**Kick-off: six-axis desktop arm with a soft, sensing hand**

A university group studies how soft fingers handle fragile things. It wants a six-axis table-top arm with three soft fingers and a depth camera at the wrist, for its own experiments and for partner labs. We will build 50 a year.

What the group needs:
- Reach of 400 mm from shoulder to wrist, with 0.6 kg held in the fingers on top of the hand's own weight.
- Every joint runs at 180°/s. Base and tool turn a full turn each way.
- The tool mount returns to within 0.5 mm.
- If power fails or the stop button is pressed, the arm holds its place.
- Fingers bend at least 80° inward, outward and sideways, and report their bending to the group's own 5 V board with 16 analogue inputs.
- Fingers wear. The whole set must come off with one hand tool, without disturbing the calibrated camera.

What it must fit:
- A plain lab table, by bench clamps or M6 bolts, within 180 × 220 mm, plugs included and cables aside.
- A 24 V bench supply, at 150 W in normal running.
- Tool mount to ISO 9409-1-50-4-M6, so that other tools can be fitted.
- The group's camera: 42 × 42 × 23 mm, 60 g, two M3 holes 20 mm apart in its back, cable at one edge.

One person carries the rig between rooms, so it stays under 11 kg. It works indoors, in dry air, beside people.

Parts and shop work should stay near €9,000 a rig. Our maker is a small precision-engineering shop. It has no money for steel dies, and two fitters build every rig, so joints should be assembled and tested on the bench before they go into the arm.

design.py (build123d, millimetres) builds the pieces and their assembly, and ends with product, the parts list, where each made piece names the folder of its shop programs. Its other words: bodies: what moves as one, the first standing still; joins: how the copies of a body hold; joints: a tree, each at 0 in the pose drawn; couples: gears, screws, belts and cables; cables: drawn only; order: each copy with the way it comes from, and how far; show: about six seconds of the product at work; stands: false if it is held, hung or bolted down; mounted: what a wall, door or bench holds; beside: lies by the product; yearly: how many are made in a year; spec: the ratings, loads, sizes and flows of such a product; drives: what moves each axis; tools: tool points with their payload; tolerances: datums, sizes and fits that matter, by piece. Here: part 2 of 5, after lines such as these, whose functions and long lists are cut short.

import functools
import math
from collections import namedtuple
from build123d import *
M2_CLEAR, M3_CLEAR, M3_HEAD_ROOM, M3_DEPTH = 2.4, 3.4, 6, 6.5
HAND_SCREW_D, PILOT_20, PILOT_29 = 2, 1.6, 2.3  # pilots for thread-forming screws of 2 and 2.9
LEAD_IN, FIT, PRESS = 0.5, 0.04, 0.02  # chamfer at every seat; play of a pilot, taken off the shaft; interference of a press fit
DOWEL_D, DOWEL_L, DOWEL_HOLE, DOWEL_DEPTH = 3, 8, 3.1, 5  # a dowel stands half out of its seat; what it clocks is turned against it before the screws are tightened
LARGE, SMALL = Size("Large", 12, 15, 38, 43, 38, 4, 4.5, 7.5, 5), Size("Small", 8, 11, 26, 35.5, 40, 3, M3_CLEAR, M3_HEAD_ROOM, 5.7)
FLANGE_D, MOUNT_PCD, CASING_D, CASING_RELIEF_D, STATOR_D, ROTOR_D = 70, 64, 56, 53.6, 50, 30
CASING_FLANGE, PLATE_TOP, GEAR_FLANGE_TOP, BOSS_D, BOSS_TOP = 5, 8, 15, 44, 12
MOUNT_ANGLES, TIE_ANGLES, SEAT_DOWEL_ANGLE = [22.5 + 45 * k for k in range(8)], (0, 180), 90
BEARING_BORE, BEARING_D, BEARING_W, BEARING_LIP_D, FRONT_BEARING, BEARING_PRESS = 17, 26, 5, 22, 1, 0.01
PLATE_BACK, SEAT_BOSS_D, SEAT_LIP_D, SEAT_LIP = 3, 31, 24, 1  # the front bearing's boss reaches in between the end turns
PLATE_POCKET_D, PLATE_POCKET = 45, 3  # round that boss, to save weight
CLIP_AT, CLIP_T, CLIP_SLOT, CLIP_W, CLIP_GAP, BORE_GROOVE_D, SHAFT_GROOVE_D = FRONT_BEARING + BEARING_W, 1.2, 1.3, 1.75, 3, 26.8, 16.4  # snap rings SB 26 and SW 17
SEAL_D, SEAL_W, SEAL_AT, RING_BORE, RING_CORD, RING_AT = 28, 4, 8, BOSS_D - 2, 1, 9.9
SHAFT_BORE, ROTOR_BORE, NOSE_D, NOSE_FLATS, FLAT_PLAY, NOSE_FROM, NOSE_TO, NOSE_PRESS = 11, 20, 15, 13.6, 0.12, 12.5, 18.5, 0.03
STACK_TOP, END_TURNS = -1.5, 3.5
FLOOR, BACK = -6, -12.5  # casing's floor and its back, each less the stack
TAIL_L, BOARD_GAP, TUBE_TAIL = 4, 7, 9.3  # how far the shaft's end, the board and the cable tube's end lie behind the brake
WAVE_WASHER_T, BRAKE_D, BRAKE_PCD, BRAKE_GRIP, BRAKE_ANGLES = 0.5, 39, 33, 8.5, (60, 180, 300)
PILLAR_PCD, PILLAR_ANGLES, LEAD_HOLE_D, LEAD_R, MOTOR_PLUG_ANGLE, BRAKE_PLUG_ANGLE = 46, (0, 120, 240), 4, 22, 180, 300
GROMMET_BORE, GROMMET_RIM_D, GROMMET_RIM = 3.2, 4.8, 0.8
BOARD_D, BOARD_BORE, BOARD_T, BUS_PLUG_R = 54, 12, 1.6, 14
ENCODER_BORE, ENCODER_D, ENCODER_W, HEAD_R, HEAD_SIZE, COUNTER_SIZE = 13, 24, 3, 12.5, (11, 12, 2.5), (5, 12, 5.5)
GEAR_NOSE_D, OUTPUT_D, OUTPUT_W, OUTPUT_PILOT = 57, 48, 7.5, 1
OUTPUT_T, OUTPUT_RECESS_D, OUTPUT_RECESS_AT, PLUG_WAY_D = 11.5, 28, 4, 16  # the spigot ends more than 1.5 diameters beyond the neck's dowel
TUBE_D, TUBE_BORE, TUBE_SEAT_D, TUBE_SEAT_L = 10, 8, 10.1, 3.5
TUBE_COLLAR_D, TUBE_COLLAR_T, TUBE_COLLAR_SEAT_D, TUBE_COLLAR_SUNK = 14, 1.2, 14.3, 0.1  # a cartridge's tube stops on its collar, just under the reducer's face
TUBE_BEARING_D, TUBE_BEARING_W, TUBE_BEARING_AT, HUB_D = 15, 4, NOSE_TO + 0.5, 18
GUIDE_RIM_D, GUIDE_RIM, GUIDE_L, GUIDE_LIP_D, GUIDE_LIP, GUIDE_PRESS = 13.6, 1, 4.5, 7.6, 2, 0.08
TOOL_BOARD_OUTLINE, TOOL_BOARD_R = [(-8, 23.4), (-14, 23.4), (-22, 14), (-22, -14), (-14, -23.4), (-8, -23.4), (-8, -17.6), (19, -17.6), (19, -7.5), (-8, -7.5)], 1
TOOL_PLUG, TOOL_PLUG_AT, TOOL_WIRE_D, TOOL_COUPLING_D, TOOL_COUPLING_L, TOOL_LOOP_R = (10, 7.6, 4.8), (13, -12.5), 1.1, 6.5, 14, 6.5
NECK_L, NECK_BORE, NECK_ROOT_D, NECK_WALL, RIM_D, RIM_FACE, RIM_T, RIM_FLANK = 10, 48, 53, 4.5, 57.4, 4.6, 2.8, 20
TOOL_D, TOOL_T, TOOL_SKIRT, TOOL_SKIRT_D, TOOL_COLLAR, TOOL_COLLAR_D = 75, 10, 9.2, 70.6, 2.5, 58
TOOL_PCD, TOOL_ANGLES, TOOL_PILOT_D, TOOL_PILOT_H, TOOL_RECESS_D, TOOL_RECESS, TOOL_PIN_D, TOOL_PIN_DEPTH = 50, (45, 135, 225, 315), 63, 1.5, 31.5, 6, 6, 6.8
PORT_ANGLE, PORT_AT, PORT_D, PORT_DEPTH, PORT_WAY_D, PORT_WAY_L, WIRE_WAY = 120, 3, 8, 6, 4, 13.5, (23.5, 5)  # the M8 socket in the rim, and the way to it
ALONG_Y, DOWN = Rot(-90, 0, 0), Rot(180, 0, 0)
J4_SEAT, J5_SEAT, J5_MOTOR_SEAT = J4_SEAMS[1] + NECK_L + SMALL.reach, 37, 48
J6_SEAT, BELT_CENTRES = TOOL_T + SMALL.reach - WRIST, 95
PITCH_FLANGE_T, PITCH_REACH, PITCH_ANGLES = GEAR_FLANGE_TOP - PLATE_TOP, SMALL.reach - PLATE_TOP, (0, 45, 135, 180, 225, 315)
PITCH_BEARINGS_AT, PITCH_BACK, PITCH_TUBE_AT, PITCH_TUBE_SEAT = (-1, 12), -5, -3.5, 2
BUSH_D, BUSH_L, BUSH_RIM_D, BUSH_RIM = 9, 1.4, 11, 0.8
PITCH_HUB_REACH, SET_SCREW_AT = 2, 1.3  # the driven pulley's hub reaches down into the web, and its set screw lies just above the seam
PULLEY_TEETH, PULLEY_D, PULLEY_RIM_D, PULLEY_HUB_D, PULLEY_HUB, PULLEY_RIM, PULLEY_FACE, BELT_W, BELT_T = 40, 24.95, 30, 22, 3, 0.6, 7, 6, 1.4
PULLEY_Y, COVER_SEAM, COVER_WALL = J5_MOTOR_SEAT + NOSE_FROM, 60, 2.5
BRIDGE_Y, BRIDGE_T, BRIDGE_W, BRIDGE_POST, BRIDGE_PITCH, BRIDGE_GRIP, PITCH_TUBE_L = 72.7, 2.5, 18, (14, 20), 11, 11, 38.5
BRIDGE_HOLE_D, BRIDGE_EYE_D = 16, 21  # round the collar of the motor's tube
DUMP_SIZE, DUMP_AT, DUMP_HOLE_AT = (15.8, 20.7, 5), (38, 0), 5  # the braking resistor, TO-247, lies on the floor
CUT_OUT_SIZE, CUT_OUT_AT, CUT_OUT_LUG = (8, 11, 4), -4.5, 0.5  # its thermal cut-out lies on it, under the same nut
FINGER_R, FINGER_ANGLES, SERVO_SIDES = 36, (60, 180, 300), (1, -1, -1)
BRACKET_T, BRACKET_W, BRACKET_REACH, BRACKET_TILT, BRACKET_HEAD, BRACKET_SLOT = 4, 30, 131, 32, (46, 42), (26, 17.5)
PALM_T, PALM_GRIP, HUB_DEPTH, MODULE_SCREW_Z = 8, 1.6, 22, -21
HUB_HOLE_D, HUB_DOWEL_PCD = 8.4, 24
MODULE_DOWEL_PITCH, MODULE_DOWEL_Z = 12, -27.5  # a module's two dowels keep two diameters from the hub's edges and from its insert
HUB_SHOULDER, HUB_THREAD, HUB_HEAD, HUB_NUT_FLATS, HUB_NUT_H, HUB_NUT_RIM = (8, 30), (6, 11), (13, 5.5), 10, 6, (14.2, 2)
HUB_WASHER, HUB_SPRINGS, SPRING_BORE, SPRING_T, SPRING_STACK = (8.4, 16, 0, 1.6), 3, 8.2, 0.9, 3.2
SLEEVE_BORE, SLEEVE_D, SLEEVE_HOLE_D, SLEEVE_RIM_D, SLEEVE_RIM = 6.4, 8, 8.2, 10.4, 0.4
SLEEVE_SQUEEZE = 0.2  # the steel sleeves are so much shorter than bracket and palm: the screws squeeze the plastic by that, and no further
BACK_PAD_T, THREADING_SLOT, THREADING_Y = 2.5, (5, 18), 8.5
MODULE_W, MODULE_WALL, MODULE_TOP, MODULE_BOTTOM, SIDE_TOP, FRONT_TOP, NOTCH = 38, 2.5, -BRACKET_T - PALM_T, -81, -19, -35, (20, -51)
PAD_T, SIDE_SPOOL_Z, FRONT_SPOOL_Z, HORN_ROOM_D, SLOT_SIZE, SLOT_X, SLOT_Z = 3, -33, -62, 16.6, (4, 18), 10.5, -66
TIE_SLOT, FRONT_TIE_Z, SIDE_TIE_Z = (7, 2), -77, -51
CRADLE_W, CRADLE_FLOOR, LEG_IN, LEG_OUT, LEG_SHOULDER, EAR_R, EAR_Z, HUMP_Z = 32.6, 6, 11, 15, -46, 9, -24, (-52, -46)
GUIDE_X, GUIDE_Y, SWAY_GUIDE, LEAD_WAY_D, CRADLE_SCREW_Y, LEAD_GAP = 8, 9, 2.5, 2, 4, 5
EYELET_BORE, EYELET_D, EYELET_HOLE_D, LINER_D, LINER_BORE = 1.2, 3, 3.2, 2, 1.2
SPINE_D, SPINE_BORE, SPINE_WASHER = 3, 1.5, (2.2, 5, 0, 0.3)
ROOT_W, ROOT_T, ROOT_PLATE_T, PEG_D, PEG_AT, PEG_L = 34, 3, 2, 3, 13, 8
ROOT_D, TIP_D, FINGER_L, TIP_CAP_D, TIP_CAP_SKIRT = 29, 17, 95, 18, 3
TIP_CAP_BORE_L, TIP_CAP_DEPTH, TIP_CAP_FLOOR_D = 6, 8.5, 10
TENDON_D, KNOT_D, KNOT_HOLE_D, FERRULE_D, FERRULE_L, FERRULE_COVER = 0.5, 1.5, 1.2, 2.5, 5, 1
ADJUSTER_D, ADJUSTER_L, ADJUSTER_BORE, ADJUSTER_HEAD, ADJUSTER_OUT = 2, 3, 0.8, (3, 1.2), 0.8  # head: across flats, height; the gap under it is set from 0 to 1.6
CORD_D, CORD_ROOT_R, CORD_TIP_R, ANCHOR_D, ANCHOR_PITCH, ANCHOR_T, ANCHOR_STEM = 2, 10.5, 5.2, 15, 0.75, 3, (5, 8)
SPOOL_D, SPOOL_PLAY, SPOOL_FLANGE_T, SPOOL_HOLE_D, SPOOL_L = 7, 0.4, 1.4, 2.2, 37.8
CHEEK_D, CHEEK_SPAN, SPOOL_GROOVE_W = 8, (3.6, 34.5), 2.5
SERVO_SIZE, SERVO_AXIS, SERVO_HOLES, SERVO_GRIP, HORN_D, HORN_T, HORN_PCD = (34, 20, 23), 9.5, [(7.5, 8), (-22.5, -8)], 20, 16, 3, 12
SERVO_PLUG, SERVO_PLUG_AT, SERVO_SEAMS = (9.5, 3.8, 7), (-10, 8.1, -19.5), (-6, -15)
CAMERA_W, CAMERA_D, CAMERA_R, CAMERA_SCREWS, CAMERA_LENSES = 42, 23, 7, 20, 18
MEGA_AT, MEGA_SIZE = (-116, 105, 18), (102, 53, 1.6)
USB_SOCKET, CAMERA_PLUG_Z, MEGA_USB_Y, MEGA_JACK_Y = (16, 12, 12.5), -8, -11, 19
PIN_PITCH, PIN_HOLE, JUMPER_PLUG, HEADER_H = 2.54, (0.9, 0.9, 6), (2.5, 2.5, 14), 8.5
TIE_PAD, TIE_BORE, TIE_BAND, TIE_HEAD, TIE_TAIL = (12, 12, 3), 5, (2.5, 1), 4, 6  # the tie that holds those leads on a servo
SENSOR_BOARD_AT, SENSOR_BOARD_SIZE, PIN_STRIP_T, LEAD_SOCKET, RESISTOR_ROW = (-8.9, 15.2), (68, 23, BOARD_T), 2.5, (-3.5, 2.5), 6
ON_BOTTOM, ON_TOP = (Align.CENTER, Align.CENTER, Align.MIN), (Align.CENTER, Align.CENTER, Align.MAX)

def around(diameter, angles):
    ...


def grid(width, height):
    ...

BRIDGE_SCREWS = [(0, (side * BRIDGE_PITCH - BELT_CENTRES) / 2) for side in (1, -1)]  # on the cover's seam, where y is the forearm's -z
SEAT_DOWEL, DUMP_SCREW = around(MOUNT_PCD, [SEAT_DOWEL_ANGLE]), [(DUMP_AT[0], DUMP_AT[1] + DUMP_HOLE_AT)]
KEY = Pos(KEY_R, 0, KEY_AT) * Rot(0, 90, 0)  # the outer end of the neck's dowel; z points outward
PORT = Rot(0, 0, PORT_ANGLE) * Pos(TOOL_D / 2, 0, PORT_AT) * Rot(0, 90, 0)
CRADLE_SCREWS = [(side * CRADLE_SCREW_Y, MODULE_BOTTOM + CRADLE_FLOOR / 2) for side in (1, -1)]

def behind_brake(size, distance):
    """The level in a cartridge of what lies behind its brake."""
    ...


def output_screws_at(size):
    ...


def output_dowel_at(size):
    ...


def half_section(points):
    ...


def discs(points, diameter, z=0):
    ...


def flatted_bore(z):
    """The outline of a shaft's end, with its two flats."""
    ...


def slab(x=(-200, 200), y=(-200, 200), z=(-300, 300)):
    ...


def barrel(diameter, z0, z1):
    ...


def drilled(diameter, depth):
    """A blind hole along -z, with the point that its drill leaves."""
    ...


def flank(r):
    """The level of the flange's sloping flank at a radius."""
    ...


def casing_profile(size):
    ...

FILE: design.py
def make_motor_casing(size):
    back = BACK - size.stack
    with BuildPart() as casing:
        revolve(half_section(casing_profile(size)), Axis.Z)
        extrude(discs(around(MOUNT_PCD, MOUNT_ANGLES), M3_CLEAR), CASING_FLANGE, mode=Mode.SUBTRACT)
        extrude(discs(around(MOUNT_PCD, TIE_ANGLES), 3), CASING_FLANGE, mode=Mode.SUBTRACT)
        extrude(discs(SEAT_DOWEL, DOWEL_HOLE), CASING_FLANGE, mode=Mode.SUBTRACT)
        extrude(discs(around(BRAKE_PCD, BRAKE_ANGLES) + around(PILLAR_PCD, PILLAR_ANGLES), 2.5, back), FLOOR - BACK, mode=Mode.SUBTRACT)
        extrude(discs(around(2 * LEAD_R, [MOTOR_PLUG_ANGLE]), LEAD_HOLE_D, back), FLOOR - BACK, mode=Mode.SUBTRACT)
    return casing.part


RING_GROOVE_D, RING_GROOVE_W = BOSS_D - 1.6 * RING_CORD, 1.4 * RING_CORD  # squeezes the O-ring by a fifth
BEARING_SEAT_R = (BEARING_D - BEARING_PRESS) / 2
PLATE_PROFILE = [(SEAT_LIP_D / 2, FRONT_BEARING - SEAT_LIP), (SEAT_BOSS_D / 2, FRONT_BEARING - SEAT_LIP, 0.3), (SEAT_BOSS_D / 2, PLATE_BACK), ((STATOR_D - FIT) / 2, PLATE_BACK, LEAD_IN),
                 ((STATOR_D - FIT) / 2, CASING_FLANGE), (FLANGE_D / 2, CASING_FLANGE, 0.3), (FLANGE_D / 2, PLATE_TOP, 0.3), ((BOSS_D - FIT) / 2, PLATE_TOP), ((BOSS_D - FIT) / 2, BOSS_TOP, 0.3),
                 (SEAL_D / 2, BOSS_TOP, 0.3), (SEAL_D / 2, SEAL_AT), (BEARING_SEAT_R, SEAL_AT, 0.3), (BEARING_SEAT_R, FRONT_BEARING), (SEAT_LIP_D / 2, FRONT_BEARING)]


def o_ring_groove(z):
    return make_ring(RING_GROOVE_D, BOSS_D + 1, z - RING_GROOVE_W / 2, z + RING_GROOVE_W / 2)


def make_motor_plate():
    """The bearing that locates the shaft lies between its lip and a snap ring."""
    with BuildPart() as plate:
        revolve(half_section(PLATE_PROFILE), Axis.Z)
        add([o_ring_groove(RING_AT), barrel(BORE_GROOVE_D, CLIP_AT, CLIP_AT + CLIP_SLOT), make_ring(SEAT_BOSS_D, PLATE_POCKET_D, PLATE_BACK, PLATE_BACK + PLATE_POCKET)], mode=Mode.SUBTRACT)
        extrude(discs(around(MOUNT_PCD, [*MOUNT_ANGLES, *TIE_ANGLES]), M3_CLEAR, CASING_FLANGE), PLATE_TOP - CASING_FLANGE, mode=Mode.SUBTRACT)
    return plate.part


PITCH_RING_AT, PITCH_FLOOR = RING_AT - PLATE_TOP, PITCH_TUBE_AT + PITCH_TUBE_SEAT
PITCH_COVER_PROFILE = [(BUSH_D / 2, PITCH_BACK, 0.2), (SEAT_BOSS_D / 2, PITCH_BACK, LEAD_IN), (SEAT_BOSS_D / 2, 0), ((BOSS_D - FIT) / 2, 0), ((BOSS_D - FIT) / 2, BOSS_TOP - PLATE_TOP, 0.3),
                       (BEARING_D / 2, BOSS_TOP - PLATE_TOP, LEAD_IN), (BEARING_D / 2, PITCH_BEARINGS_AT[0]), (SEAT_LIP_D / 2, PITCH_BEARINGS_AT[0]), (SEAT_LIP_D / 2, PITCH_FLOOR),
                       (TUBE_SEAT_D / 2, PITCH_FLOOR, 0.3), (TUBE_SEAT_D / 2, PITCH_TUBE_AT), (BUSH_D / 2, PITCH_TUBE_AT)]


def make_pitch_back_cover():
    """Shuts the J5 reducer as a motor plate shuts the others, and lies on the wrist's seat. It carries the input shaft's rear bearing; the cable tube is bonded in it against a lip."""
    with BuildPart() as cover:
        revolve(half_section(PITCH_COVER_PROFILE), Axis.Z)
        add(o_ring_groove(PITCH_RING_AT), mode=Mode.SUBTRACT)
    return cover.part


BUSH_PROFILE = [(GUIDE_LIP_D / 2, BUSH_L), ((BUSH_D + GUIDE_PRESS) / 2, BUSH_L), ((BUSH_D + GUIDE_PRESS) / 2, 0), (BUSH_RIM_D / 2, 0), (BUSH_RIM_D / 2, -BUSH_RIM),
                (GUIDE_LIP_D / 2, -BUSH_RIM, LEAD_IN)]


def make_pitch_bush():
    """Lines the hole in that cover, where the wires bend out of the tube; z = 0 is the cover's back."""
    with BuildPart() as bush:
        revolve(half_section(BUSH_PROFILE), Axis.Z)
    return bush.part


def shaft_profile(size):
    """Wave generator, bearings and encoder ring are pressed on up to shoulders, and come off with a puller; the brake's disc slides on the tail."""
    nose, seat, journal, shoulder = (NOSE_D + NOSE_PRESS) / 2, (ROTOR_BORE - 2 * FIT) / 2, (BEARING_BORE + BEARING_PRESS) / 2, STACK_TOP - size.stack
    tail, end, foot = (NOSE_D - FIT) / 2, (ENCODER_BORE + BEARING_PRESS) / 2, behind_brake(size, TAIL_L)
    return [(SHAFT_BORE / 2, NOSE_TO), (nose, NOSE_TO, 0.3), (nose, NOSE_FROM), (journal, NOSE_FROM, LEAD_IN), (journal, FRONT_BEARING), (seat, FRONT_BEARING, 0.3),
            (seat, shoulder), (seat + 1.5, shoulder), (seat + 1.5, shoulder - 2.5), (seat, shoulder - 2.5), (seat, FLOOR - size.stack), (journal, FLOOR - size.stack),
            (journal, BACK - size.stack, LEAD_IN), (tail, BACK - size.stack), (tail, foot + ENCODER_W, 0.2), (end, foot + ENCODER_W), (end, foot, 0.3), (SHAFT_BORE / 2, foot)]


def make_rotor_shaft(size):
    with BuildPart() as shaft:
        revolve(half_section(shaft_profile(size)), Axis.Z)
        add(make_ring(SHAFT_GROOVE_D, ROTOR_BORE, CLIP_AT, CLIP_AT + CLIP_SLOT), mode=Mode.SUBTRACT)
        for ends in ((NOSE_FROM, NOSE_TO), (behind_brake(size, TAIL_L), BACK - size.stack)):  # flats drive the wave generator and the brake disc
            add([slab(y=((NOSE_FLATS - FLAT_PLAY) / 2, NOSE_D), z=ends), slab(y=(-NOSE_D, (FLAT_PLAY - NOSE_FLATS) / 2), z=ends)], mode=Mode.SUBTRACT)
    return shaft.part


OUTPUT_PROFILE = [(PLUG_WAY_D / 2, OUTPUT_PILOT), (OUTPUT_D / 2, OUTPUT_PILOT), (OUTPUT_D / 2, 0, 0.3), (NECK_ROOT_D / 2, 0, 0.3), (NECK_ROOT_D / 2, flank(NECK_ROOT_D / 2)),
                  (RIM_D / 2, flank(RIM_D / 2)), (RIM_D / 2, RIM_FACE), ((NECK_BORE - FIT) / 2, RIM_FACE), ((NECK_BORE - FIT) / 2, OUTPUT_T, 0.3),
                  (OUTPUT_RECESS_D / 2, OUTPUT_T, 0.3), (OUTPUT_RECESS_D / 2, OUTPUT_RECESS_AT), (PLUG_WAY_D / 2, OUTPUT_RECESS_AT, 0.3)]


def output_holes(size, top):
    """What a flange has for its reducer: six counterbored holes and one for the dowel."""
    with BuildPart() as holes:
        extrude(discs(output_screws_at(size), size.hole), top)
        extrude(discs(output_screws_at(size), size.head_room, size.grip), top)
        extrude(discs(output_dowel_at(size), DOWEL_HOLE), top)
    return holes.part


def make_output_flange(size):
    """The bus's plug passes its middle."""
    with BuildPart() as flange:
        revolve(half_section(OUTPUT_PROFILE), Axis.Z)
        add([output_holes(size, OUTPUT_T), KEY * barrel(DOWEL_D - PRESS, -DOWEL_L - 1, 0)], mode=Mode.SUBTRACT)
    return flange.part


TOOL_PROFILE = [(0, OUTPUT_PILOT), (OUTPUT_D / 2, OUTPUT_PILOT), (OUTPUT_D / 2, 0, 0.3), (TOOL_COLLAR_D / 2, 0), (TOOL_COLLAR_D / 2, -TOOL_COLLAR, 0.3), (TOOL_SKIRT_D / 2, -TOOL_COLLAR),
                (TOOL_SKIRT_D / 2, -TOOL_SKIRT, 0.3), (TOOL_D / 2, -TOOL_SKIRT, 0.3), (TOOL_D / 2, TOOL_T - TOOL_PILOT_H, LEAD_IN), ((TOOL_PILOT_D - FIT) / 2, TOOL_T - TOOL_PILOT_H),
                ((TOOL_PILOT_D - FIT) / 2, TOOL_T, 0.3), (TOOL_RECESS_D / 2, TOOL_T, 0.3), (TOOL_RECESS_D / 2, TOOL_T - TOOL_RECESS), (0, TOOL_T - TOOL_RECESS)]


def make_tool_flange():
    with BuildPart() as flange:
        revolve(half_section(TOOL_PROFILE), Axis.Z)
        add(output_holes(SMALL, TOOL_T), mode=Mode.SUBTRACT)
        extrude(discs(around(TOOL_PCD, TOOL_ANGLES), 6), TOOL_T, mode=Mode.SUBTRACT)  # M6
        extrude(discs(around(TOOL_PCD, [0]), TOOL_PIN_D, TOOL_T), -TOOL_PIN_DEPTH, mode=Mode.SUBTRACT)  # H7
        add(PORT * barrel(PORT_D, -PORT_DEPTH, 1), mode=Mode.SUBTRACT)  # M8 x 0.5
        add(PORT * drilled(PORT_WAY_D, PORT_WAY_L), mode=Mode.SUBTRACT)
        with BuildSketch():  # the socket's wires are potted in this groove, which takes their twist off the contacts
            with Locations(*around(WIRE_WAY[0], [PORT_ANGLE])):
                SlotCenterToCenter(*WIRE_WAY, rotation=PORT_ANGLE)
        extrude(amount=PORT_AT, mode=Mode.SUBTRACT)
    return flange.part


def tube_top(size):
    return size.reach + OUTPUT_PILOT - TUBE_COLLAR_SUNK


def tube_length(size):
    return tube_top(size) - behind_brake(size, TUBE_TAIL)


def tube_profile(size):
    shank, tail = (TUBE_D - FIT) / 2, -tube_length(size)
    return [(TUBE_BORE / 2, 0, LEAD_IN), (TUBE_COLLAR_D / 2, 0, 0.2), (TUBE_COLLAR_D / 2, -TUBE_COLLAR_T, 0.2), (shank, -TUBE_COLLAR_T), (shank, tail, 0.3), (TUBE_BORE / 2, tail, 0.3)]


def make_cable_tube(size):
    """Keeps the wires off the spinning shaft. Its collar is bonded on a shoulder in the reducer's output.
    It lies in a guide at its tail and in a sealed bearing on the shaft's nose, which also shuts the grease out of the bore."""
    with BuildPart() as tube:
        revolve(half_section(tube_profile(size)), Axis.Z)
    return tube.part


PITCH_TUBE_PROFILE = [(TUBE_BORE / 2, 0, 0.3), ((TUBE_D - FIT) / 2, 0, 0.3), ((TUBE_D - FIT) / 2, -PITCH_TUBE_L, 0.3), (TUBE_BORE / 2, -PITCH_TUBE_L, 0.3)]


def make_pitch_cable_tube():
    """It stands on the lip of the J5 reducer's back cover, and its far end lies in the pulley's bearing."""
    with BuildPart() as tube:
        revolve(half_section(PITCH_TUBE_PROFILE), Axis.Z)
    return tube.part


def guide_profile(bore):
    body, lip = (BOARD_BORE + GUIDE_PRESS) / 2, GUIDE_L - GUIDE_LIP
    return [(GUIDE_LIP_D / 2, GUIDE_L, 0.8), (body, GUIDE_L, LEAD_IN), (body, 0), (GUIDE_RIM_D / 2, 0), (GUIDE_RIM_D / 2, -GUIDE_RIM), (bore / 2, -GUIDE_RIM, LEAD_IN),
            (bore / 2, lip), (GUIDE_LIP_D / 2, lip)]


def make_tube_guide(bore=TUBE_SEAT_D):
    """A bush in the drive board, z = 0 on its underside. The tube turns in it, and the wires bend over its standing lip."""
    with BuildPart() as guide:
        revolve(half_section(guide_profile(bore)), Axis.Z)
    return guide.part


HOLDER_BORE = TUBE_D - FIT - GUIDE_PRESS


def make_tube_holder():
    """The guide of the J5 motor, which grips its tube."""
    return make_tube_guide(HOLDER_BORE)


def make_cable_bridge():
    """Stands between the belt's runs and keeps the wires off belt and pulleys. It touches neither tube; z = 0 is its foot."""
    deck = BRIDGE_Y - COVER_SEAM
    with BuildPart() as bridge:
        with BuildSketch(Plane.XY.offset(deck)):
            with Locations((0, -BELT_CENTRES / 2)):
                SlotCenterToCenter(BELT_CENTRES, BRIDGE_W, rotation=90)
            with Locations((0, -BELT_CENTRES)):
                Circle(BRIDGE_EYE_D / 2)
            Circle(TUBE_BORE / 2, mode=Mode.SUBTRACT)
        extrude(amount=BRIDGE_T)
        fillet(bridge.edges().filter_by(GeomType.CIRCLE).sort_by(SortBy.RADIUS)[:2], 1)
        with BuildSketch():
            with Locations((0, -BELT_CENTRES / 2)):
                RectangleRounded(*BRIDGE_POST, 3)
        extrude(amount=deck)
        extrude(discs([(0, -BELT_CENTRES)], BRIDGE_HOLE_D, deck), BRIDGE_T, mode=Mode.SUBTRACT)
        extrude(discs(BRIDGE_SCREWS, M3_CLEAR), deck, mode=Mode.SUBTRACT)
        extrude(discs(BRIDGE_SCREWS, M3_HEAD_ROOM + 0.2, BRIDGE_GRIP), deck, mode=Mode.SUBTRACT)
    return bridge.part


def make_drive_board():
    with BuildPart() as board:
        extrude(discs([(0, 0)], BOARD_D), BOARD_T)
        extrude(discs([(0, 0)], BOARD_BORE), BOARD_T, mode=Mode.SUBTRACT)
        extrude(discs(around(PILLAR_PCD, PILLAR_ANGLES), 2.7), BOARD_T, mode=Mode.SUBTRACT)
    return board.part


TOOL_PILLARS = around(PILLAR_PCD, PILLAR_ANGLES[1:])


def make_tool_board():
    """Gives the tool an RS-485 line and a 24 V supply of its own, so that no fault outside reaches the joints' bus."""
    with BuildPart() as board:
        with BuildSketch() as outline:
            Polygon(*TOOL_BOARD_OUTLINE, align=None)
            fillet(outline.vertices(), TOOL_BOARD_R)
        extrude(amount=BOARD_T)
        extrude(discs(TOOL_PILLARS, 2.7), BOARD_T, mode=Mode.SUBTRACT)
    return board.part


# ---- Joint cartridge: bought parts
def make_ring(bore, outside, z0, z1):
    with BuildPart() as ring:
        revolve(half_section([(bore / 2, z0), (outside / 2, z0), (outside / 2, z1), (bore / 2, z1)]), Axis.Z)
    return ring.part


def make_bearing_ring(inner, bore=BEARING_BORE, outside=BEARING_D, width=BEARING_W):
    split_d, play, middle, ball = bore + (outside - bore) / 3, 0.03 if inner else 0, width / 2, width / 4
    with BuildPart() as ring:
        add(make_ring(bore, split_d, 0, width) if inner else make_ring(split_d + 0.4, outside, 0, width))
        add(make_ring(split_d - 0.6 - 2 * play, outside - 1, middle - ball / 2 - play, middle + ball / 2 + play), mode=Mode.SUBTRACT if inner else Mode.ADD)
    return ring.part

def make_snap_ring(bore):
    """Flat wire without lugs, as it lies in its groove."""
    with BuildPart() as ring:
        add(make_ring(bore, bore + 2 * CLIP_W, 0, CLIP_T))
        add(slab((0, bore), (-CLIP_GAP / 2, CLIP_GAP / 2)), mode=Mode.SUBTRACT)
    return ring.part


def make_stator(size):
    bore, top, bottom = ROTOR_D / 2 + 0.5, STACK_TOP, STACK_TOP - size.stack
    with BuildPart() as stator:
        revolve(half_section([(bore, top), (bore + 1, top), (bore + 1, top + END_TURNS, 1), (STATOR_D / 2 - 1.5, top + END_TURNS, 1), (STATOR_D / 2 - 1.5, top),
                              (STATOR_D / 2 - FIT, top), (STATOR_D / 2 - FIT, bottom), (STATOR_D / 2 - 1.5, bottom), (STATOR_D / 2 - 1.5, bottom - END_TURNS, 1),
                              (bore + 1, bottom - END_TURNS, 1), (bore + 1, bottom), (bore, bottom)]), Axis.Z)
    return stator.part


def make_grommet():
    """Lines the hole by which the motor's lead leaves its casing."""
    with BuildPart() as grommet:
        add([make_ring(GROMMET_BORE, LEAD_HOLE_D + 0.1, 0, FLOOR - BACK), make_ring(GROMMET_BORE, GROMMET_RIM_D, -GROMMET_RIM, 0)])
    return grommet.part


def make_o_ring():
    with BuildPart() as ring:
        Torus((RING_BORE + RING_CORD) / 2, RING_CORD / 2)
    return ring.part


def spline_section(size):
    teeth, race = size.cup / 2 + 0.2, size.reach + OUTPUT_PILOT - OUTPUT_W - 0.1
    return half_section([(BOSS_D / 2, PLATE_TOP, 0.3), (FLANGE_D / 2, PLATE_TOP, 0.3), (FLANGE_D / 2, GEAR_FLANGE_TOP), (GEAR_NOSE_D / 2, GEAR_FLANGE_TOP), (GEAR_NOSE_D / 2, size.reach - 1, LEAD_IN),
                         (OUTPUT_D / 2 + 0.05, size.reach - 1), (OUTPUT_D / 2 + 0.05, race), (teeth, race), (teeth, BOSS_TOP + 0.2), (BOSS_D / 2, BOSS_TOP + 0.2)])


def make_circular_spline(size):
    """The reducer's body: circular spline and the outer ring of its crossed-roller bearing."""
    with BuildPart() as body:
        revolve(spline_section(size), Axis.Z)
        extrude(discs(around(MOUNT_PCD, [*MOUNT_ANGLES, *TIE_ANGLES]), M3_CLEAR, PLATE_TOP), GEAR_FLANGE_TOP - PLATE_TOP, mode=Mode.SUBTRACT)
    return body.part


def make_flexspline(size, face, mouth, bearing=False):
    """The reducer's output: flexspline and the bearing's inner ring, with six tapped holes and a dowel's seat.
    Its middle has a stepped seat in which the cable tube is sealed or, at J5, one for the input shaft's front bearing and its wave washer."""
    ring, cup, back, lip = (OUTPUT_D - FIT) / 2, size.cup, face - OUTPUT_W, PITCH_BEARINGS_AT[1] + BEARING_W + WAVE_WASHER_T
    shoulder = face - TUBE_COLLAR_SUNK - TUBE_COLLAR_T
    inside = ([(BEARING_D / 2, back, 0.3), (BEARING_D / 2, lip), (BEARING_LIP_D / 2, lip), (BEARING_LIP_D / 2, face)] if bearing else
              [(HUB_D / 2 + 1, back), (HUB_D / 2 + 1, face - TUBE_SEAT_L), (TUBE_SEAT_D / 2, face - TUBE_SEAT_L), (TUBE_SEAT_D / 2, shoulder, 0.3),
               (TUBE_COLLAR_SEAT_D / 2, shoulder), (TUBE_COLLAR_SEAT_D / 2, face)])
    with BuildPart() as output:
        revolve(half_section([(ring, face, 0.3), (ring, back), (cup / 2, back), (cup / 2, mouth), (cup / 2 - 0.5, mouth), (cup / 2 - 0.5, back), *inside]), Axis.Z)
        extrude(discs(output_screws_at(size), size.screw, face), -7, mode=Mode.SUBTRACT)
        extrude(discs(output_dowel_at(size), DOWEL_D - PRESS, face), -DOWEL_DEPTH, mode=Mode.SUBTRACT)
    return output.part


def nose_room():
    """The bore of a wave generator or pulley: the shaft's flatted nose, then the seat of the tube's bearing; z = 0 is the shaft's shoulder."""
    with BuildPart() as room:
        extrude(flatted_bore(0), TUBE_BEARING_AT - NOSE_FROM)
        extrude(discs([(0, 0)], TUBE_BEARING_D - BEARING_PRESS, TUBE_BEARING_AT - NOSE_FROM), 2 * TUBE_BEARING_W)
    return room.part


def make_wave_generator(size):
    with BuildPart() as cam:
        extrude(discs([(0, 0)], size.cup - 1.2, NOSE_FROM), NOSE_TO - NOSE_FROM)
        extrude(discs([(0, 0)], HUB_D, NOSE_TO), TUBE_BEARING_AT + TUBE_BEARING_W - NOSE_TO)
        add(Pos(0, 0, NOSE_FROM) * nose_room(), mode=Mode.SUBTRACT)
    return cam.part


def make_pitch_circular_spline():
    """z = 0 is its back."""
    with BuildPart() as body:
        revolve(Pos(0, 0, -PLATE_TOP) * spline_section(SMALL), Axis.Z)
        extrude(discs(around(MOUNT_PCD, PITCH_ANGLES), M3_CLEAR), PITCH_FLANGE_T, mode=Mode.SUBTRACT)
        extrude(discs(SEAT_DOWEL, DOWEL_HOLE), PITCH_FLANGE_T, mode=Mode.SUBTRACT)
    return body.part


def make_pitch_wave_generator():
    """Wave generator and hollow input shaft in one, with a journal at each side. The pulley slides on its nose."""
    nose, journal, collar, cam = (NOSE_D - FIT) / 2, (BEARING_BORE + BEARING_PRESS) / 2, (ROTOR_BORE - 2 * FIT) / 2, SMALL.cup / 2 - 0.6
    (rear, front), back, face = PITCH_BEARINGS_AT, NOSE_FROM - PLATE_TOP, NOSE_TO - PLATE_TOP
    seat, end = PULLEY_Y - PITCH_HUB_REACH - J5_SEAT, PULLEY_Y + NOSE_TO - NOSE_FROM - J5_SEAT
    with BuildPart() as generator:
        revolve(half_section([(SHAFT_BORE / 2, rear), (journal, rear, 0.3), (journal, rear + BEARING_W), (collar, rear + BEARING_W), (collar, back), (cam, back), (cam, face), (collar, face),
                              (collar, front), (journal, front), (journal, seat, 0.3), (nose, seat), (nose, end, 0.3), (SHAFT_BORE / 2, end)]), Axis.Z)
        add([slab(y=((NOSE_FLATS - FLAT_PLAY) / 2, NOSE_D), z=(seat, end)), slab(y=(-NOSE_D, (FLAT_PLAY - NOSE_FLATS) / 2), z=(seat, end))], mode=Mode.SUBTRACT)
    return generator.part


def make_pulley(rims):
    with BuildPart() as pulley:
        extrude(discs([(0, 0)], PULLEY_D, PULLEY_HUB), PULLEY_FACE + PULLEY_RIM)
        extrude(discs(around(PULLEY_D - 0.3, [360 * k / PULLEY_TEETH for k in range(PULLEY_TEETH)]), 1.2, PULLEY_HUB), PULLEY_FACE + PULLEY_RIM, mode=Mode.SUBTRACT)
        extrude(discs([(0, 0)], PULLEY_HUB_D), PULLEY_HUB)
        for z in (PULLEY_HUB, PULLEY_HUB + PULLEY_RIM + PULLEY_FACE)[:rims]:
            extrude(discs([(0, 0)], PULLEY_RIM_D, z), PULLEY_RIM)
        add(nose_room(), mode=Mode.SUBTRACT)
    return pulley.part


SET_SCREW = Pos(0, (NOSE_FLATS - FLAT_PLAY) / 2, SET_SCREW_AT) * ALONG_Y  # its tip, on a flat of the shaft; z points outward


def make_pitch_pulley():
    """It has no outer rim, so that the belt slides on and off, and a longer hub with a set screw."""
    with BuildPart() as pulley:
        add(make_pulley(1))
        extrude(discs([(0, 0)], PULLEY_HUB_D), -PITCH_HUB_REACH)
        extrude(flatted_bore(0), -PITCH_HUB_REACH, mode=Mode.SUBTRACT)
        add(SET_SCREW * barrel(3, -1, PULLEY_HUB_D), mode=Mode.SUBTRACT)  # M3
    return pulley.part


def make_belt():
    with BuildPart() as belt:
        with BuildSketch():
            SlotCenterToCenter(BELT_CENTRES, PULLEY_D + 2 * BELT_T, rotation=90)
            SlotCenterToCenter(BELT_CENTRES, PULLEY_D, rotation=90, mode=Mode.SUBTRACT)
        extrude(amount=BELT_W / 2, both=True)
    return belt.part


def make_brake_body(size):
    """Coil, springs, armature and counter plate; z = 0 is its mounting face."""
    disc_end = 7 - size.brake
    with BuildPart() as brake:
        revolve(half_section([(10, 0), (BRAKE_D / 2, 0), (BRAKE_D / 2, -size.brake, 0.3), (10, -size.brake), (10, disc_end - 0.1), (14.2, disc_end - 0.1), (14.2, -1.4), (10, -1.4)]), Axis.Z)
        extrude(discs(around(BRAKE_PCD, BRAKE_ANGLES), 2.7), -size.brake, mode=Mode.SUBTRACT)
        extrude(discs(around(BRAKE_PCD, BRAKE_ANGLES), 4.8, -BRAKE_GRIP), -size.brake, mode=Mode.SUBTRACT)
    return brake.part


def make_brake_disc(size):
    disc_end = 7 - size.brake
    with BuildPart() as disc:
        revolve(half_section([(0, -0.5), (9.5, -0.5), (9.5, -1.5), (14, -1.5), (14, disc_end), (9.5, disc_end), (9.5, disc_end - 2), (0, disc_end - 2)]), Axis.Z)
        extrude(flatted_bore(0), -size.brake, mode=Mode.SUBTRACT)
    return disc.part


def pillar_thread(length):
    return min(7, length - 2)


def make_pillar(length):
    """M2.5 male and female; it stands toward -z."""
    with BuildPart() as pillar:
        with BuildSketch():
            RegularPolygon(2.5, 6, major_radius=False, rotation=30)
        extrude(amount=-length)
        Cylinder(1.25, 5, align=ON_BOTTOM)
        extrude(discs([(0, 0)], 2.5, -length), pillar_thread(length), mode=Mode.SUBTRACT)
    return pillar.part


def make_block(size, radius=0.5):
    with BuildPart() as block:
        with BuildSketch():
            RectangleRounded(*size[:2], radius)
        extrude(amount=size[2])
    return block.part


def make_encoder_head():
    """Beside the ring's rim stands the Wiegand coil, whose own pulses count the turns while the power is off."""
    with BuildPart() as head:
        add([make_block(HEAD_SIZE), Pos((HEAD_SIZE[0] - COUNTER_SIZE[0]) / 2, 0, 0) * make_block(COUNTER_SIZE)])
    return head.part


def make_dump_resistor():
    with BuildPart() as resistor:
        add(make_block(DUMP_SIZE))
        extrude(discs([(0, DUMP_HOLE_AT)], 3.6), DUMP_SIZE[2], mode=Mode.SUBTRACT)
    return resistor.part


def make_cut_out():
    """In the resistor's frame; z = 0 is the resistor's top."""
    with BuildPart() as switch:
        with BuildSketch():
            with Locations((0, DUMP_HOLE_AT / 2)):
                SlotCenterToCenter(DUMP_HOLE_AT, 7, rotation=90)
        extrude(amount=CUT_OUT_LUG)
        add(Pos(0, CUT_OUT_AT, 0) * make_block(CUT_OUT_SIZE, 1))
        extrude(discs([(0, DUMP_HOLE_AT)], M3_CLEAR), CUT_OUT_LUG, mode=Mode.SUBTRACT)
    return switch.part


def make_tool_coupling():
    """Both halves, in the tool flange's frame. The angled half is potted in the flange's groove; the other passes the cable tube."""
    with BuildPart() as coupling:
        revolve(half_section([(0, PORT_AT), (WIRE_WAY[1] / 2 - FIT, PORT_AT), (WIRE_WAY[1] / 2 - FIT, OUTPUT_PILOT), (TOOL_COUPLING_D / 2, OUTPUT_PILOT),
                              (TOOL_COUPLING_D / 2, OUTPUT_PILOT - TOOL_COUPLING_L, 1), (0, OUTPUT_PILOT - TOOL_COUPLING_L)]), Axis.Z)
    return coupling.part


def make_tool_socket():
    """z = 0 is the face of its collar."""
    with BuildPart() as socket:
        revolve(half_section([(0, -4.5), (PORT_D / 2, -4.5, 0.3), (PORT_D / 2, 0), (5, 0), (5, 2, 0.3), (3.5, 2), (3.5, 0), (2.6, 0), (2.6, 2), (0, 2)]), Axis.Z)
        extrude(discs(around(3.2, (45, 135, 225, 315)), 1, 2), -3, mode=Mode.SUBTRACT)
    return socket.part


# ---- Hand
HALF = MODULE_W / 2
ROOT_Z = MODULE_BOTTOM - ROOT_T  # where the finger leaves its square flange
TIP_Z = ROOT_Z - FINGER_L
CAMERA_HEAD = Pos(BRACKET_REACH, 0, -BRACKET_T) * Rot(0, BRACKET_TILT, 0) * Pos(BRACKET_HEAD[0] / 2, 0, 0)  # middle of the tilted head's underside
FRONT_SERVO = Plane((HALF + PAD_T, 0, FRONT_SPOOL_Z), (0, 1, 0), (-1, 0, 0)).location  # z along the spool, toward the finger's axis
SIDE_SERVOS = {side: Plane((0, side * (HALF + PAD_T), SIDE_SPOOL_Z), (-1, 0, 0), (0, -side, 0)).location for side in (1, -1)}
CORD_LEAN = math.degrees(math.atan2(CORD_ROOT_R - CORD_TIP_R, MODULE_BOTTOM - TIP_Z))
CORD_L = MODULE_BOTTOM - TIP_Z - 0.2
CORDS = [Rot(0, 0, 45 * k) * Pos((CORD_ROOT_R + CORD_TIP_R) / 2, 0, (MODULE_BOTTOM + TIP_Z) / 2) * Rot(0, CORD_LEAN, 0) for k in range(8)]
CHANNELS, SENSORS = CORDS[::2], CORDS[1::2]
TENDON_ENDS, LINK_HOLES = around(2 * CORD_TIP_R, range(0, 360, 90)), around(2 * CORD_TIP_R, range(45, 360, 90))
ADJUSTER_Z = TIP_Z - ANCHOR_T - ADJUSTER_OUT  # under the adjusters' heads
FERRULE_AT = CORD_L / 2 - FERRULE_COVER - FERRULE_L / 2
FERRULES = [[place * Pos(0, 0, end * FERRULE_AT - FERRULE_L / 2) for place in SENSORS] for end in (1, -1)]  # at the root and at the tip
PEGS = grid(2 * PEG_AT, 2 * PEG_AT)
EYELETS = [*((x, y, MODULE_BOTTOM) for x, y in around(2 * CORD_ROOT_R, range(0, 360, 90))), *((side * GUIDE_X, side * GUIDE_Y, HUMP_Z[0]) for side in (1, -1))]
HUB_DOWELS = around(HUB_DOWEL_PCD, (0, 120))
HUB_NUT_Z = -BRACKET_T - HUB_NUT_RIM[1]
HUB_HEAD_Z = HUB_NUT_Z - HUB_SHOULDER[1]
HUB_SEAT = HUB_HEAD_Z + SPRING_STACK + HUB_WASHER[3]  # the floor of the counterbore in the hub's foot
MODULE_DOWELS_AT = [(side * MODULE_DOWEL_PITCH / 2, MODULE_DOWEL_Z) for side in (1, -1)]
MODULE_DOWELS = [Pos(-HALF, y, z) * Rot(0, 90, 0) for y, z in MODULE_DOWELS_AT]  # on the face between hub and module; z points outward
MODULE_FRAMES = [Rot(0, 0, angle) * Pos(FINGER_R, 0, 0) for angle in FINGER_ANGLES]


def make_camera_bracket():
    with BuildPart() as bracket:
        extrude(discs([(0, 0)], TOOL_D, -BRACKET_T), BRACKET_T + TOOL_PILOT_H - 0.3)
        extrude(discs([(0, 0)], TOOL_PILOT_D + 0.3), TOOL_PILOT_H, mode=Mode.SUBTRACT)
        add(slab((TOOL_PILOT_D / 2, BRACKET_REACH + BRACKET_T * math.sin(math.radians(BRACKET_TILT))), (-BRACKET_W / 2, BRACKET_W / 2), (-BRACKET_T, 0)))
        with BuildSketch(Plane(CAMERA_HEAD)):
            RectangleRounded(*BRACKET_HEAD, 2)
        extrude(amount=BRACKET_T)
        extrude(CAMERA_HEAD * discs(around(CAMERA_SCREWS, (0, 180)), M3_CLEAR), BRACKET_T, mode=Mode.SUBTRACT)
        with BuildSketch():  # for the camera's plug and cable
            with Locations((BRACKET_REACH - 5 - BRACKET_SLOT[0] / 2, 0)):
                RectangleRounded(*BRACKET_SLOT, 2)
        extrude(amount=-BRACKET_T, mode=Mode.SUBTRACT)
        extrude(discs(around(TOOL_PCD, TOOL_ANGLES), SLEEVE_HOLE_D), -BRACKET_T, mode=Mode.SUBTRACT)
        extrude(discs(around(TOOL_PCD, [0]), TOOL_PIN_D - 2 * PRESS), -BRACKET_T, mode=Mode.SUBTRACT)  # reamed; it grips the dowel
        with BuildSketch():  # holds the nut of the hub's screw
            RegularPolygon(HUB_NUT_FLATS / 2 + 0.1, 6, major_radius=False)
        extrude(amount=-BRACKET_T, mode=Mode.SUBTRACT)
    return bracket.part


def make_palm():
    """Stays on the flange with the camera's bracket; the hub comes off it with all three fingers."""
    with BuildPart() as palm:
        extrude(discs([(0, 0)], TOOL_D - 3, -BRACKET_T), -PALM_T)
        extrude(discs(around(TOOL_PCD, TOOL_ANGLES), SLEEVE_HOLE_D, -BRACKET_T), -PALM_T, mode=Mode.SUBTRACT)
        extrude(discs(around(TOOL_PCD, TOOL_ANGLES), 10.8, -BRACKET_T - PALM_GRIP), -PALM_T, mode=Mode.SUBTRACT)
        extrude(discs(around(TOOL_PCD, [0]), TOOL_PIN_D + FIT, -BRACKET_T), -PALM_T, mode=Mode.SUBTRACT)  # reamed
        extrude(discs(HUB_DOWELS, DOWEL_HOLE, -BRACKET_T), -PALM_T, mode=Mode.SUBTRACT)
        extrude(discs([(0, 0)], HUB_HOLE_D, -BRACKET_T), -PALM_T, mode=Mode.SUBTRACT)
        extrude(discs([(0, 0)], HUB_NUT_RIM[0] + 0.4, -BRACKET_T), -HUB_NUT_RIM[1], mode=Mode.SUBTRACT)  # for the nut's flange
    return palm.part


def make_hub():
    """Carries the three modules, each on a screw and two dowels. Its own screw is reached along the axis, between the fingers"""
    with BuildPart() as hub:
        with BuildSketch(Plane.XY.offset(MODULE_TOP)):
            RegularPolygon(FINGER_R - HALF, 3, major_radius=False)
            Circle(TOOL_PCD / 2 - 4, mode=Mode.INTERSECT)
            Circle(HUB_HOLE_D / 2, mode=Mode.SUBTRACT)
        extrude(amount=-HUB_DEPTH)
        extrude(discs([(0, 0)], HUB_WASHER[1] + 0.6, HUB_SEAT), -HUB_DEPTH, mode=Mode.SUBTRACT)
        extrude(discs(HUB_DOWELS, DOWEL_D - PRESS, MODULE_TOP), -DOWEL_DEPTH, mode=Mode.SUBTRACT)
        for frame in MODULE_FRAMES:
            extrude(frame * Plane.YZ.offset(-HALF).location * discs([(0, MODULE_SCREW_Z)], 4.9), -7.5, mode=Mode.SUBTRACT)  # for a heat-set insert
            add([frame * place * barrel(DOWEL_D - PRESS, -DOWEL_DEPTH, 1) for place in MODULE_DOWELS], mode=Mode.SUBTRACT)
    return hub.part


def make_hub_nut():
    """z = 0 is the face of its flange."""
    with BuildPart() as nut:
        add(make_nut(HUB_THREAD[0], HUB_NUT_FLATS, HUB_NUT_H))
        add(make_ring(HUB_THREAD[0], HUB_NUT_RIM[0], 0, HUB_NUT_RIM[1] - 0.4))
    return nut.part


def make_hub_screw():
    (d, length), (thread, reach), (head, height) = HUB_SHOULDER, HUB_THREAD, HUB_HEAD
    with BuildPart() as screw:
        revolve(half_section([(0, height), (head / 2, height, 0.5), (head / 2, 0), (d / 2, 0), (d / 2, -length), (thread / 2, -length), (thread / 2, -length - reach, 0.6), (0, -length - reach)]), Axis.Z)
        with BuildSketch(Plane.XY.offset(height)):
            RegularPolygon(2, 6, major_radius=False)
        extrude(amount=-3.3, mode=Mode.SUBTRACT)
    return screw.part


def make_disc_spring():
    """As fitted; its outer rim lies on z = 0."""
    inner, outer, height = SPRING_BORE / 2, HUB_WASHER[1] / 2, SPRING_STACK / HUB_SPRINGS
    with BuildPart() as spring:
        revolve(half_section([(outer, 0), (outer, SPRING_T), (inner, height), (inner, height - SPRING_T)]), Axis.Z)
    return spring.part


def make_sleeve():
    grip = BRACKET_T + PALM_GRIP
    with BuildPart() as sleeve:
        add([make_ring(SLEEVE_BORE, SLEEVE_D, -grip, -SLEEVE_SQUEEZE), make_ring(SLEEVE_BORE, SLEEVE_RIM_D, -grip - SLEEVE_RIM, -grip)])
    return sleeve.part


def make_finger_housing(side=-1):
    """A square sleeve with a servo pad on its front and on one side."""
    inner, pad, length, width = HALF - MODULE_WALL, PAD_T + MODULE_WALL, SERVO_SIZE[0], SERVO_SIZE[1]
    with BuildPart() as housing:
        with BuildSketch(Plane.XZ.offset(-HALF)):
            Polygon((-HALF, MODULE_BOTTOM), (HALF, MODULE_BOTTOM), (HALF, SIDE_TOP), (-inner + 7, SIDE_TOP), (BACK_PAD_T - inner, MODULE_TOP), (-HALF, MODULE_TOP), align=None)
        extrude(amount=MODULE_W)
        for place in (FRONT_SERVO, SIDE_SERVOS[side]):
            with BuildSketch(Plane(place)):
                with Locations((SERVO_AXIS - length / 2, 0)):
                    RectangleRounded(length + 3, width + 2, 2)
            extrude(amount=pad)
        add(slab((inner, HALF + PAD_T), (-inner, inner), (MODULE_BOTTOM, FRONT_SPOOL_Z)))
        add(slab((-inner, inner), (-inner, inner)), mode=Mode.SUBTRACT)
        add([slab((0, 30), (-inner, inner), (FRONT_TOP, 0)), slab((0, 30), (-NOTCH[0] / 2, NOTCH[0] / 2), (NOTCH[1], 0))], mode=Mode.SUBTRACT)
        with BuildSketch(Plane.XZ):  # the back wall is doubled where it bears on the palm's hub
            foot = MODULE_TOP - HUB_DEPTH
            Polygon((-inner, foot - BACK_PAD_T), (BACK_PAD_T - inner, foot), (BACK_PAD_T - inner, MODULE_TOP), (-inner, MODULE_TOP), align=None)
        extrude(amount=inner, both=True)
        for place in (FRONT_SERVO, SIDE_SERVOS[side]):
            extrude(place * discs([(0, 0)], HORN_ROOM_D), pad, mode=Mode.SUBTRACT)
            extrude(place * discs([(0, 0)], SPOOL_D + SPOOL_PLAY), MODULE_W + PAD_T, mode=Mode.SUBTRACT)
            extrude(place * discs(SERVO_HOLES, PILOT_20), pad, mode=Mode.SUBTRACT)
        with BuildSketch(Plane.XZ):
            with Locations((-SLOT_X, SLOT_Z), (SLOT_X, SLOT_Z)):
                Rectangle(*SLOT_SIZE)
            with Locations((0, SIDE_TIE_Z)):
                Rectangle(*TIE_SLOT)
        extrude(amount=HALF, both=True, mode=Mode.SUBTRACT)
        with BuildSketch(Plane.YZ.offset(inner)):
            with Locations((0, FRONT_TIE_Z)):
                Rectangle(*TIE_SLOT)
        extrude(amount=pad, mode=Mode.SUBTRACT)
        back = Plane.YZ.offset(-HALF)
        with BuildSketch(back):  # for threading the lower spool's tendons
            with Locations((-THREADING_Y, FRONT_SPOOL_Z), (THREADING_Y, FRONT_SPOOL_Z)):
                Rectangle(*THREADING_SLOT)
        extrude(amount=MODULE_WALL, mode=Mode.SUBTRACT)
        extrude(back * discs([(0, MODULE_SCREW_Z)], 4.5), MODULE_WALL + BACK_PAD_T, mode=Mode.SUBTRACT)
        extrude(back * discs(MODULE_DOWELS_AT, DOWEL_HOLE), MODULE_WALL + BACK_PAD_T, mode=Mode.SUBTRACT)  # reamed
        extrude(back * discs(CRADLE_SCREWS, M2_CLEAR), MODULE_WALL, mode=Mode.SUBTRACT)
    return housing.part


def make_left_finger_housing():
    return make_finger_housing(1)


def make_cradle():
    """Carries the finger's root, guides its tendons through ceramic eyelets and bears the side spool."""
    half, floor = CRADLE_W / 2, MODULE_BOTTOM + CRADLE_FLOOR
    with BuildPart() as cradle:
        add(slab((-half - 0.2, half), (-half, half), (MODULE_BOTTOM, LEG_SHOULDER)))
        with BuildSketch(Plane.XZ):
            with Locations((0, EAR_Z)):
                Circle(EAR_R)
                Rectangle(2 * EAR_R, EAR_Z - LEG_SHOULDER, align=(Align.CENTER, Align.MAX))
        extrude(amount=LEG_OUT, both=True)
        add(slab(y=(-LEG_IN, LEG_IN), z=(HUMP_Z[1], 0)), mode=Mode.SUBTRACT)
        add(slab(y=(-LEG_IN, LEG_IN), z=(floor, HUMP_Z[0])), mode=Mode.SUBTRACT)
        add(slab((-HALF, LEAD_GAP - half), (-LEG_IN, LEG_IN), (floor, 0)), mode=Mode.SUBTRACT)  # way for the sensor leads
        extrude(Plane.XZ * discs([(0, SIDE_SPOOL_Z)], CHEEK_D + SPOOL_PLAY), HALF, both=True, mode=Mode.SUBTRACT)
        for x, y, z in EYELETS:
            extrude(discs([(x, y)], EYELET_HOLE_D, z), CRADLE_FLOOR, mode=Mode.SUBTRACT)
        extrude(discs([(0, 0), *around(2 * CORD_ROOT_R, range(45, 360, 90))], LEAD_WAY_D, MODULE_BOTTOM), CRADLE_FLOOR, mode=Mode.SUBTRACT)
        extrude(discs([(0, 0)], SPINE_WASHER[1] + 0.3, MODULE_BOTTOM), SPINE_WASHER[3], mode=Mode.SUBTRACT)  # the spine bears on a washer here
        with BuildSketch(Plane.XY.offset(MODULE_BOTTOM)):  # radial slots take up the scatter of the pegs' pitch
            for x, y in PEGS:
                with Locations((x, y)):
                    SlotOverall(PEG_D + 1, PEG_D + 0.2, rotation=math.degrees(math.atan2(y, x)))
        extrude(amount=CRADLE_FLOOR, mode=Mode.SUBTRACT)
        extrude(Plane.YZ.offset(-half - 0.2) * discs(CRADLE_SCREWS, PILOT_20), 6.5, mode=Mode.SUBTRACT)
    return cradle.part


def make_root_plate():
    with BuildPart() as plate:
        with BuildSketch(Plane.XY.offset(ROOT_Z)):
            RectangleRounded(ROOT_W, ROOT_W, 1)
            Circle(ROOT_D / 2 + 0.2, mode=Mode.SUBTRACT)
        extrude(amount=-ROOT_PLATE_T)
        extrude(discs(PEGS, PEG_D, ROOT_Z), PEG_L)
    return plate.part


@functools.cache
def finger_body():
    with BuildPart() as body:
        with BuildSketch(Plane.XY.offset(MODULE_BOTTOM)):
            RectangleRounded(ROOT_W, ROOT_W, 2)
        extrude(amount=-ROOT_T)
        revolve(half_section([(0, ROOT_Z), (ROOT_D / 2, ROOT_Z), (TIP_D / 2, TIP_Z), (0, TIP_Z)]), Axis.Z)
        extrude(discs(PEGS, PEG_D + 0.1, ROOT_Z), ROOT_T, mode=Mode.SUBTRACT)
    return body.part


def finger_cores():
    """What the silicone is cast round: the tendons' liners and the spine, each on a mandrel that keeps its bore open, sensor cords with their ferrules, and the anchor's stem"""
    return [*(place * barrel(LINER_D, -CORD_L, CORD_L) for place in CHANNELS), barrel(SPINE_D, TIP_Z, MODULE_BOTTOM + CORD_L / 2), *(place * barrel(CORD_D, -CORD_L, CORD_L) for place in SENSORS),
            *(place * barrel(FERRULE_D, 0, FERRULE_L) for end in FERRULES for place in end), barrel(ANCHOR_STEM[0], TIP_Z - 1, TIP_Z + ANCHOR_STEM[1])]


def make_finger():
    with BuildPart() as finger:
        add(finger_body())
        for core in finger_cores():
            add(core, mode=Mode.SUBTRACT)
    return finger.part


ANCHOR_PROFILE = [(SPINE_BORE / 2, TIP_Z - ANCHOR_T), (ANCHOR_D / 2, TIP_Z - ANCHOR_T, LEAD_IN), (ANCHOR_D / 2, TIP_Z), (ANCHOR_STEM[0] / 2, TIP_Z),
                  (ANCHOR_STEM[0] / 2, TIP_Z + ANCHOR_STEM[1], 0.3), (SPINE_BORE / 2, TIP_Z + ANCHOR_STEM[1])]


def make_tip_anchor():
    """Carries the tendons' adjusters; its stem stands on the spine, and the cap screws on its rim, M15 x 0.75"""
    with BuildPart() as anchor:
        revolve(half_section(ANCHOR_PROFILE), Axis.Z)
        extrude(discs(TENDON_ENDS, ADJUSTER_D, TIP_Z), -ANCHOR_T, mode=Mode.SUBTRACT)  # M2
        extrude(discs(LINK_HOLES, KNOT_HOLE_D, TIP_Z), -ANCHOR_T, mode=Mode.SUBTRACT)
    return anchor.part


def make_adjuster():
    """The tendon passes its bore and ends in a stopper knot on its head; unscrewed, it draws the tendon taut"""
    with BuildPart() as screw:
        with BuildSketch():
            RegularPolygon(ADJUSTER_HEAD[0] / 2, 6, major_radius=False)
        extrude(amount=ADJUSTER_HEAD[1])
        extrude(discs([(0, 0)], ADJUSTER_D), -ADJUSTER_L)
        extrude(discs([(0, 0)], ADJUSTER_BORE), ADJUSTER_L, both=True, mode=Mode.SUBTRACT)
    return screw.part


TIP_CAP_ROOM = [(0, 0), (ANCHOR_D / 2, 0), (ANCHOR_D / 2, -TIP_CAP_BORE_L), (TIP_CAP_FLOOR_D / 2, -TIP_CAP_DEPTH), (0, -TIP_CAP_DEPTH)]


def make_tip_cap():
    """A dome over adjusters and knots, which screws on to the anchor; z = 0 is its rim."""
    with BuildPart() as cap:
        Cylinder(TIP_CAP_D / 2, TIP_CAP_SKIRT, align=ON_TOP)
        with Locations((0, 0, -TIP_CAP_SKIRT)):
            Sphere(TIP_CAP_D / 2, arc_size2=0, align=ON_TOP)
        revolve(half_section(TIP_CAP_ROOM), Axis.Z, mode=Mode.SUBTRACT)  # M15 x 0.75
    return cap.part


SPOOL_PROFILE = [(0, 0), (HORN_D / 2, 0, 0.2), (HORN_D / 2, SPOOL_FLANGE_T, 0.2), (SPOOL_D / 2, SPOOL_FLANGE_T), (SPOOL_D / 2, CHEEK_SPAN[0]), (CHEEK_D / 2, CHEEK_SPAN[0]),
                 (CHEEK_D / 2, CHEEK_SPAN[1], 0.3), (SPOOL_D / 2, CHEEK_SPAN[1]), (SPOOL_D / 2, SPOOL_L, LEAD_IN), (0, SPOOL_L)]
KNOT_HOLES = [HALF + PAD_T - HORN_T + offset for offset in (-GUIDE_Y, -SWAY_GUIDE, SWAY_GUIDE, GUIDE_Y)]


def make_spool():
    """Two opposite tendons are knotted in its cross holes and wound in opposite senses, each in a groove of its own: the curling pair in the outer ones, the swaying pair in the inner ones."""
    with BuildPart() as spool:
        revolve(half_section(SPOOL_PROFILE), Axis.Z)
        add([make_ring(SPOOL_D, HORN_D, z - SPOOL_GROOVE_W / 2, z + SPOOL_GROOVE_W / 2) for z in KNOT_HOLES], mode=Mode.SUBTRACT)
        extrude(discs(around(HORN_PCD, (0, 180)), SPOOL_HOLE_D), SPOOL_FLANGE_T, mode=Mode.SUBTRACT)
        extrude(Plane.XZ * discs([(0, z) for z in KNOT_HOLES], KNOT_HOLE_D), SPOOL_D, both=True, mode=Mode.SUBTRACT)
    return spool.part


# ---- Hand: bought parts
SERVO_PLUGS = [Pos(SERVO_PLUG_AT[0], side * SERVO_PLUG_AT[1], SERVO_PLUG_AT[2] - SERVO_PLUG[2] / 2) for side in (1, -1)]
CAMERA_PLUG, ADAPTER_PLUG = Pos(-CAMERA_W / 2, 0, CAMERA_PLUG_Z) * Rot(0, -90, 0), DOWN * Rot(0, 0, 90)
MEGA_PLUG = Pos(MEGA_SIZE[0] / 2, MEGA_USB_Y, USB_SOCKET[2] / 2) * Rot(0, 90, 0)
# Each sensor's way in the fingers' socket runs on to its input, and has a resistor to 0 V; the three returns share 5 V
RESISTOR_SPAN = 3 * PIN_PITCH
LEAD_PINS = [(LEAD_SOCKET[0] + n - 7, LEAD_SOCKET[1]) for n in range(15)]

RESISTOR_PINS = [(column, RESISTOR_ROW) for column, _ in LEAD_PINS[:12]]


def usb_nose(kind, press=0):
    return slab(*((-(size + press) / 2, (size + press) / 2) for size in kind.nose[:2]), (-kind.nose[2], 0))


def make_usb_plug(kind):
    """z = 0 is the socket's face."""
    with BuildPart() as plug:
        add([make_block(kind.body, 2), usb_nose(kind, PRESS)])
    return plug.part


def make_eyelet():
    with BuildPart() as eyelet:
        add(make_ring(EYELET_BORE, EYELET_D, 0, CRADLE_FLOOR))
        fillet(eyelet.edges().filter_by(GeomType.CIRCLE).sort_by(SortBy.RADIUS)[:2], 0.7)
    return eyelet.part


TIE_EYE = Pos(0, 0, TIE_PAD[2] + TIE_BORE / 2) * ALONG_Y  # z runs along the leads


def make_lead_tie():
    """z = 0 is the face of its pad."""
    width, band = TIE_BAND
    with BuildPart() as tie:
        add([make_block(TIE_PAD, 1), TIE_EYE * make_ring(TIE_BORE, TIE_BORE + 2 * band, -width / 2, width / 2)])
        with Locations((0, 0, TIE_PAD[2] + TIE_BORE + band / 2)):
            Box(TIE_HEAD, TIE_HEAD, TIE_HEAD, align=ON_BOTTOM)
            Box(band, width, TIE_HEAD + TIE_TAIL, align=ON_BOTTOM)
    return tie.part


def make_servo_case():
    """z = 0 is the face under the horn."""
    with BuildPart() as case:
        with BuildSketch():
            with Locations((SERVO_AXIS - SERVO_SIZE[0] / 2, 0)):
                RectangleRounded(*SERVO_SIZE[:2], 1.5)
        extrude(amount=-SERVO_SIZE[2])
        with BuildSketch(*(Plane.XY.offset(z) for z in SERVO_SEAMS)):  # seams between the three parts of the case
            with Locations((SERVO_AXIS - SERVO_SIZE[0] / 2, 0)):
                Rectangle(SERVO_SIZE[0] + 1, SERVO_SIZE[1] + 1)
                RectangleRounded(SERVO_SIZE[0] - 0.4, SERVO_SIZE[1] - 0.4, 1.3, mode=Mode.SUBTRACT)
        extrude(amount=0.3, mode=Mode.SUBTRACT)
        corners = [(x, side * y) for x, y in SERVO_HOLES for side in (1, -1)]
        extrude(discs(corners, HAND_SCREW_D + 0.1), -SERVO_SIZE[2], mode=Mode.SUBTRACT)
        with BuildSketch(Plane.XY.offset(-SERVO_GRIP)):
            with Locations(*corners):
                RectangleRounded(5, 5, 1)
        extrude(amount=-SERVO_SIZE[2], mode=Mode.SUBTRACT)
        extrude(discs([(0, 0)], 5), -3, mode=Mode.SUBTRACT)
        extrude(discs([(0, 0)], 8, -SERVO_SIZE[2]), 1, mode=Mode.SUBTRACT)  # seat of the idler
        with Locations(*SERVO_PLUGS):
            Box(*SERVO_PLUG, align=ON_BOTTOM, mode=Mode.SUBTRACT)
    return case.part


def make_servo_horn():
    with BuildPart() as horn:
        revolve(half_section([(0, -2.9), (2.45, -2.9), (2.45, 0.2), (HORN_D / 2, 0.2), (HORN_D / 2, HORN_T), (0, HORN_T)]), Axis.Z)
        extrude(discs(around(HORN_PCD, (0, 90, 180, 270)), 2), HORN_T, mode=Mode.SUBTRACT)
    return horn.part
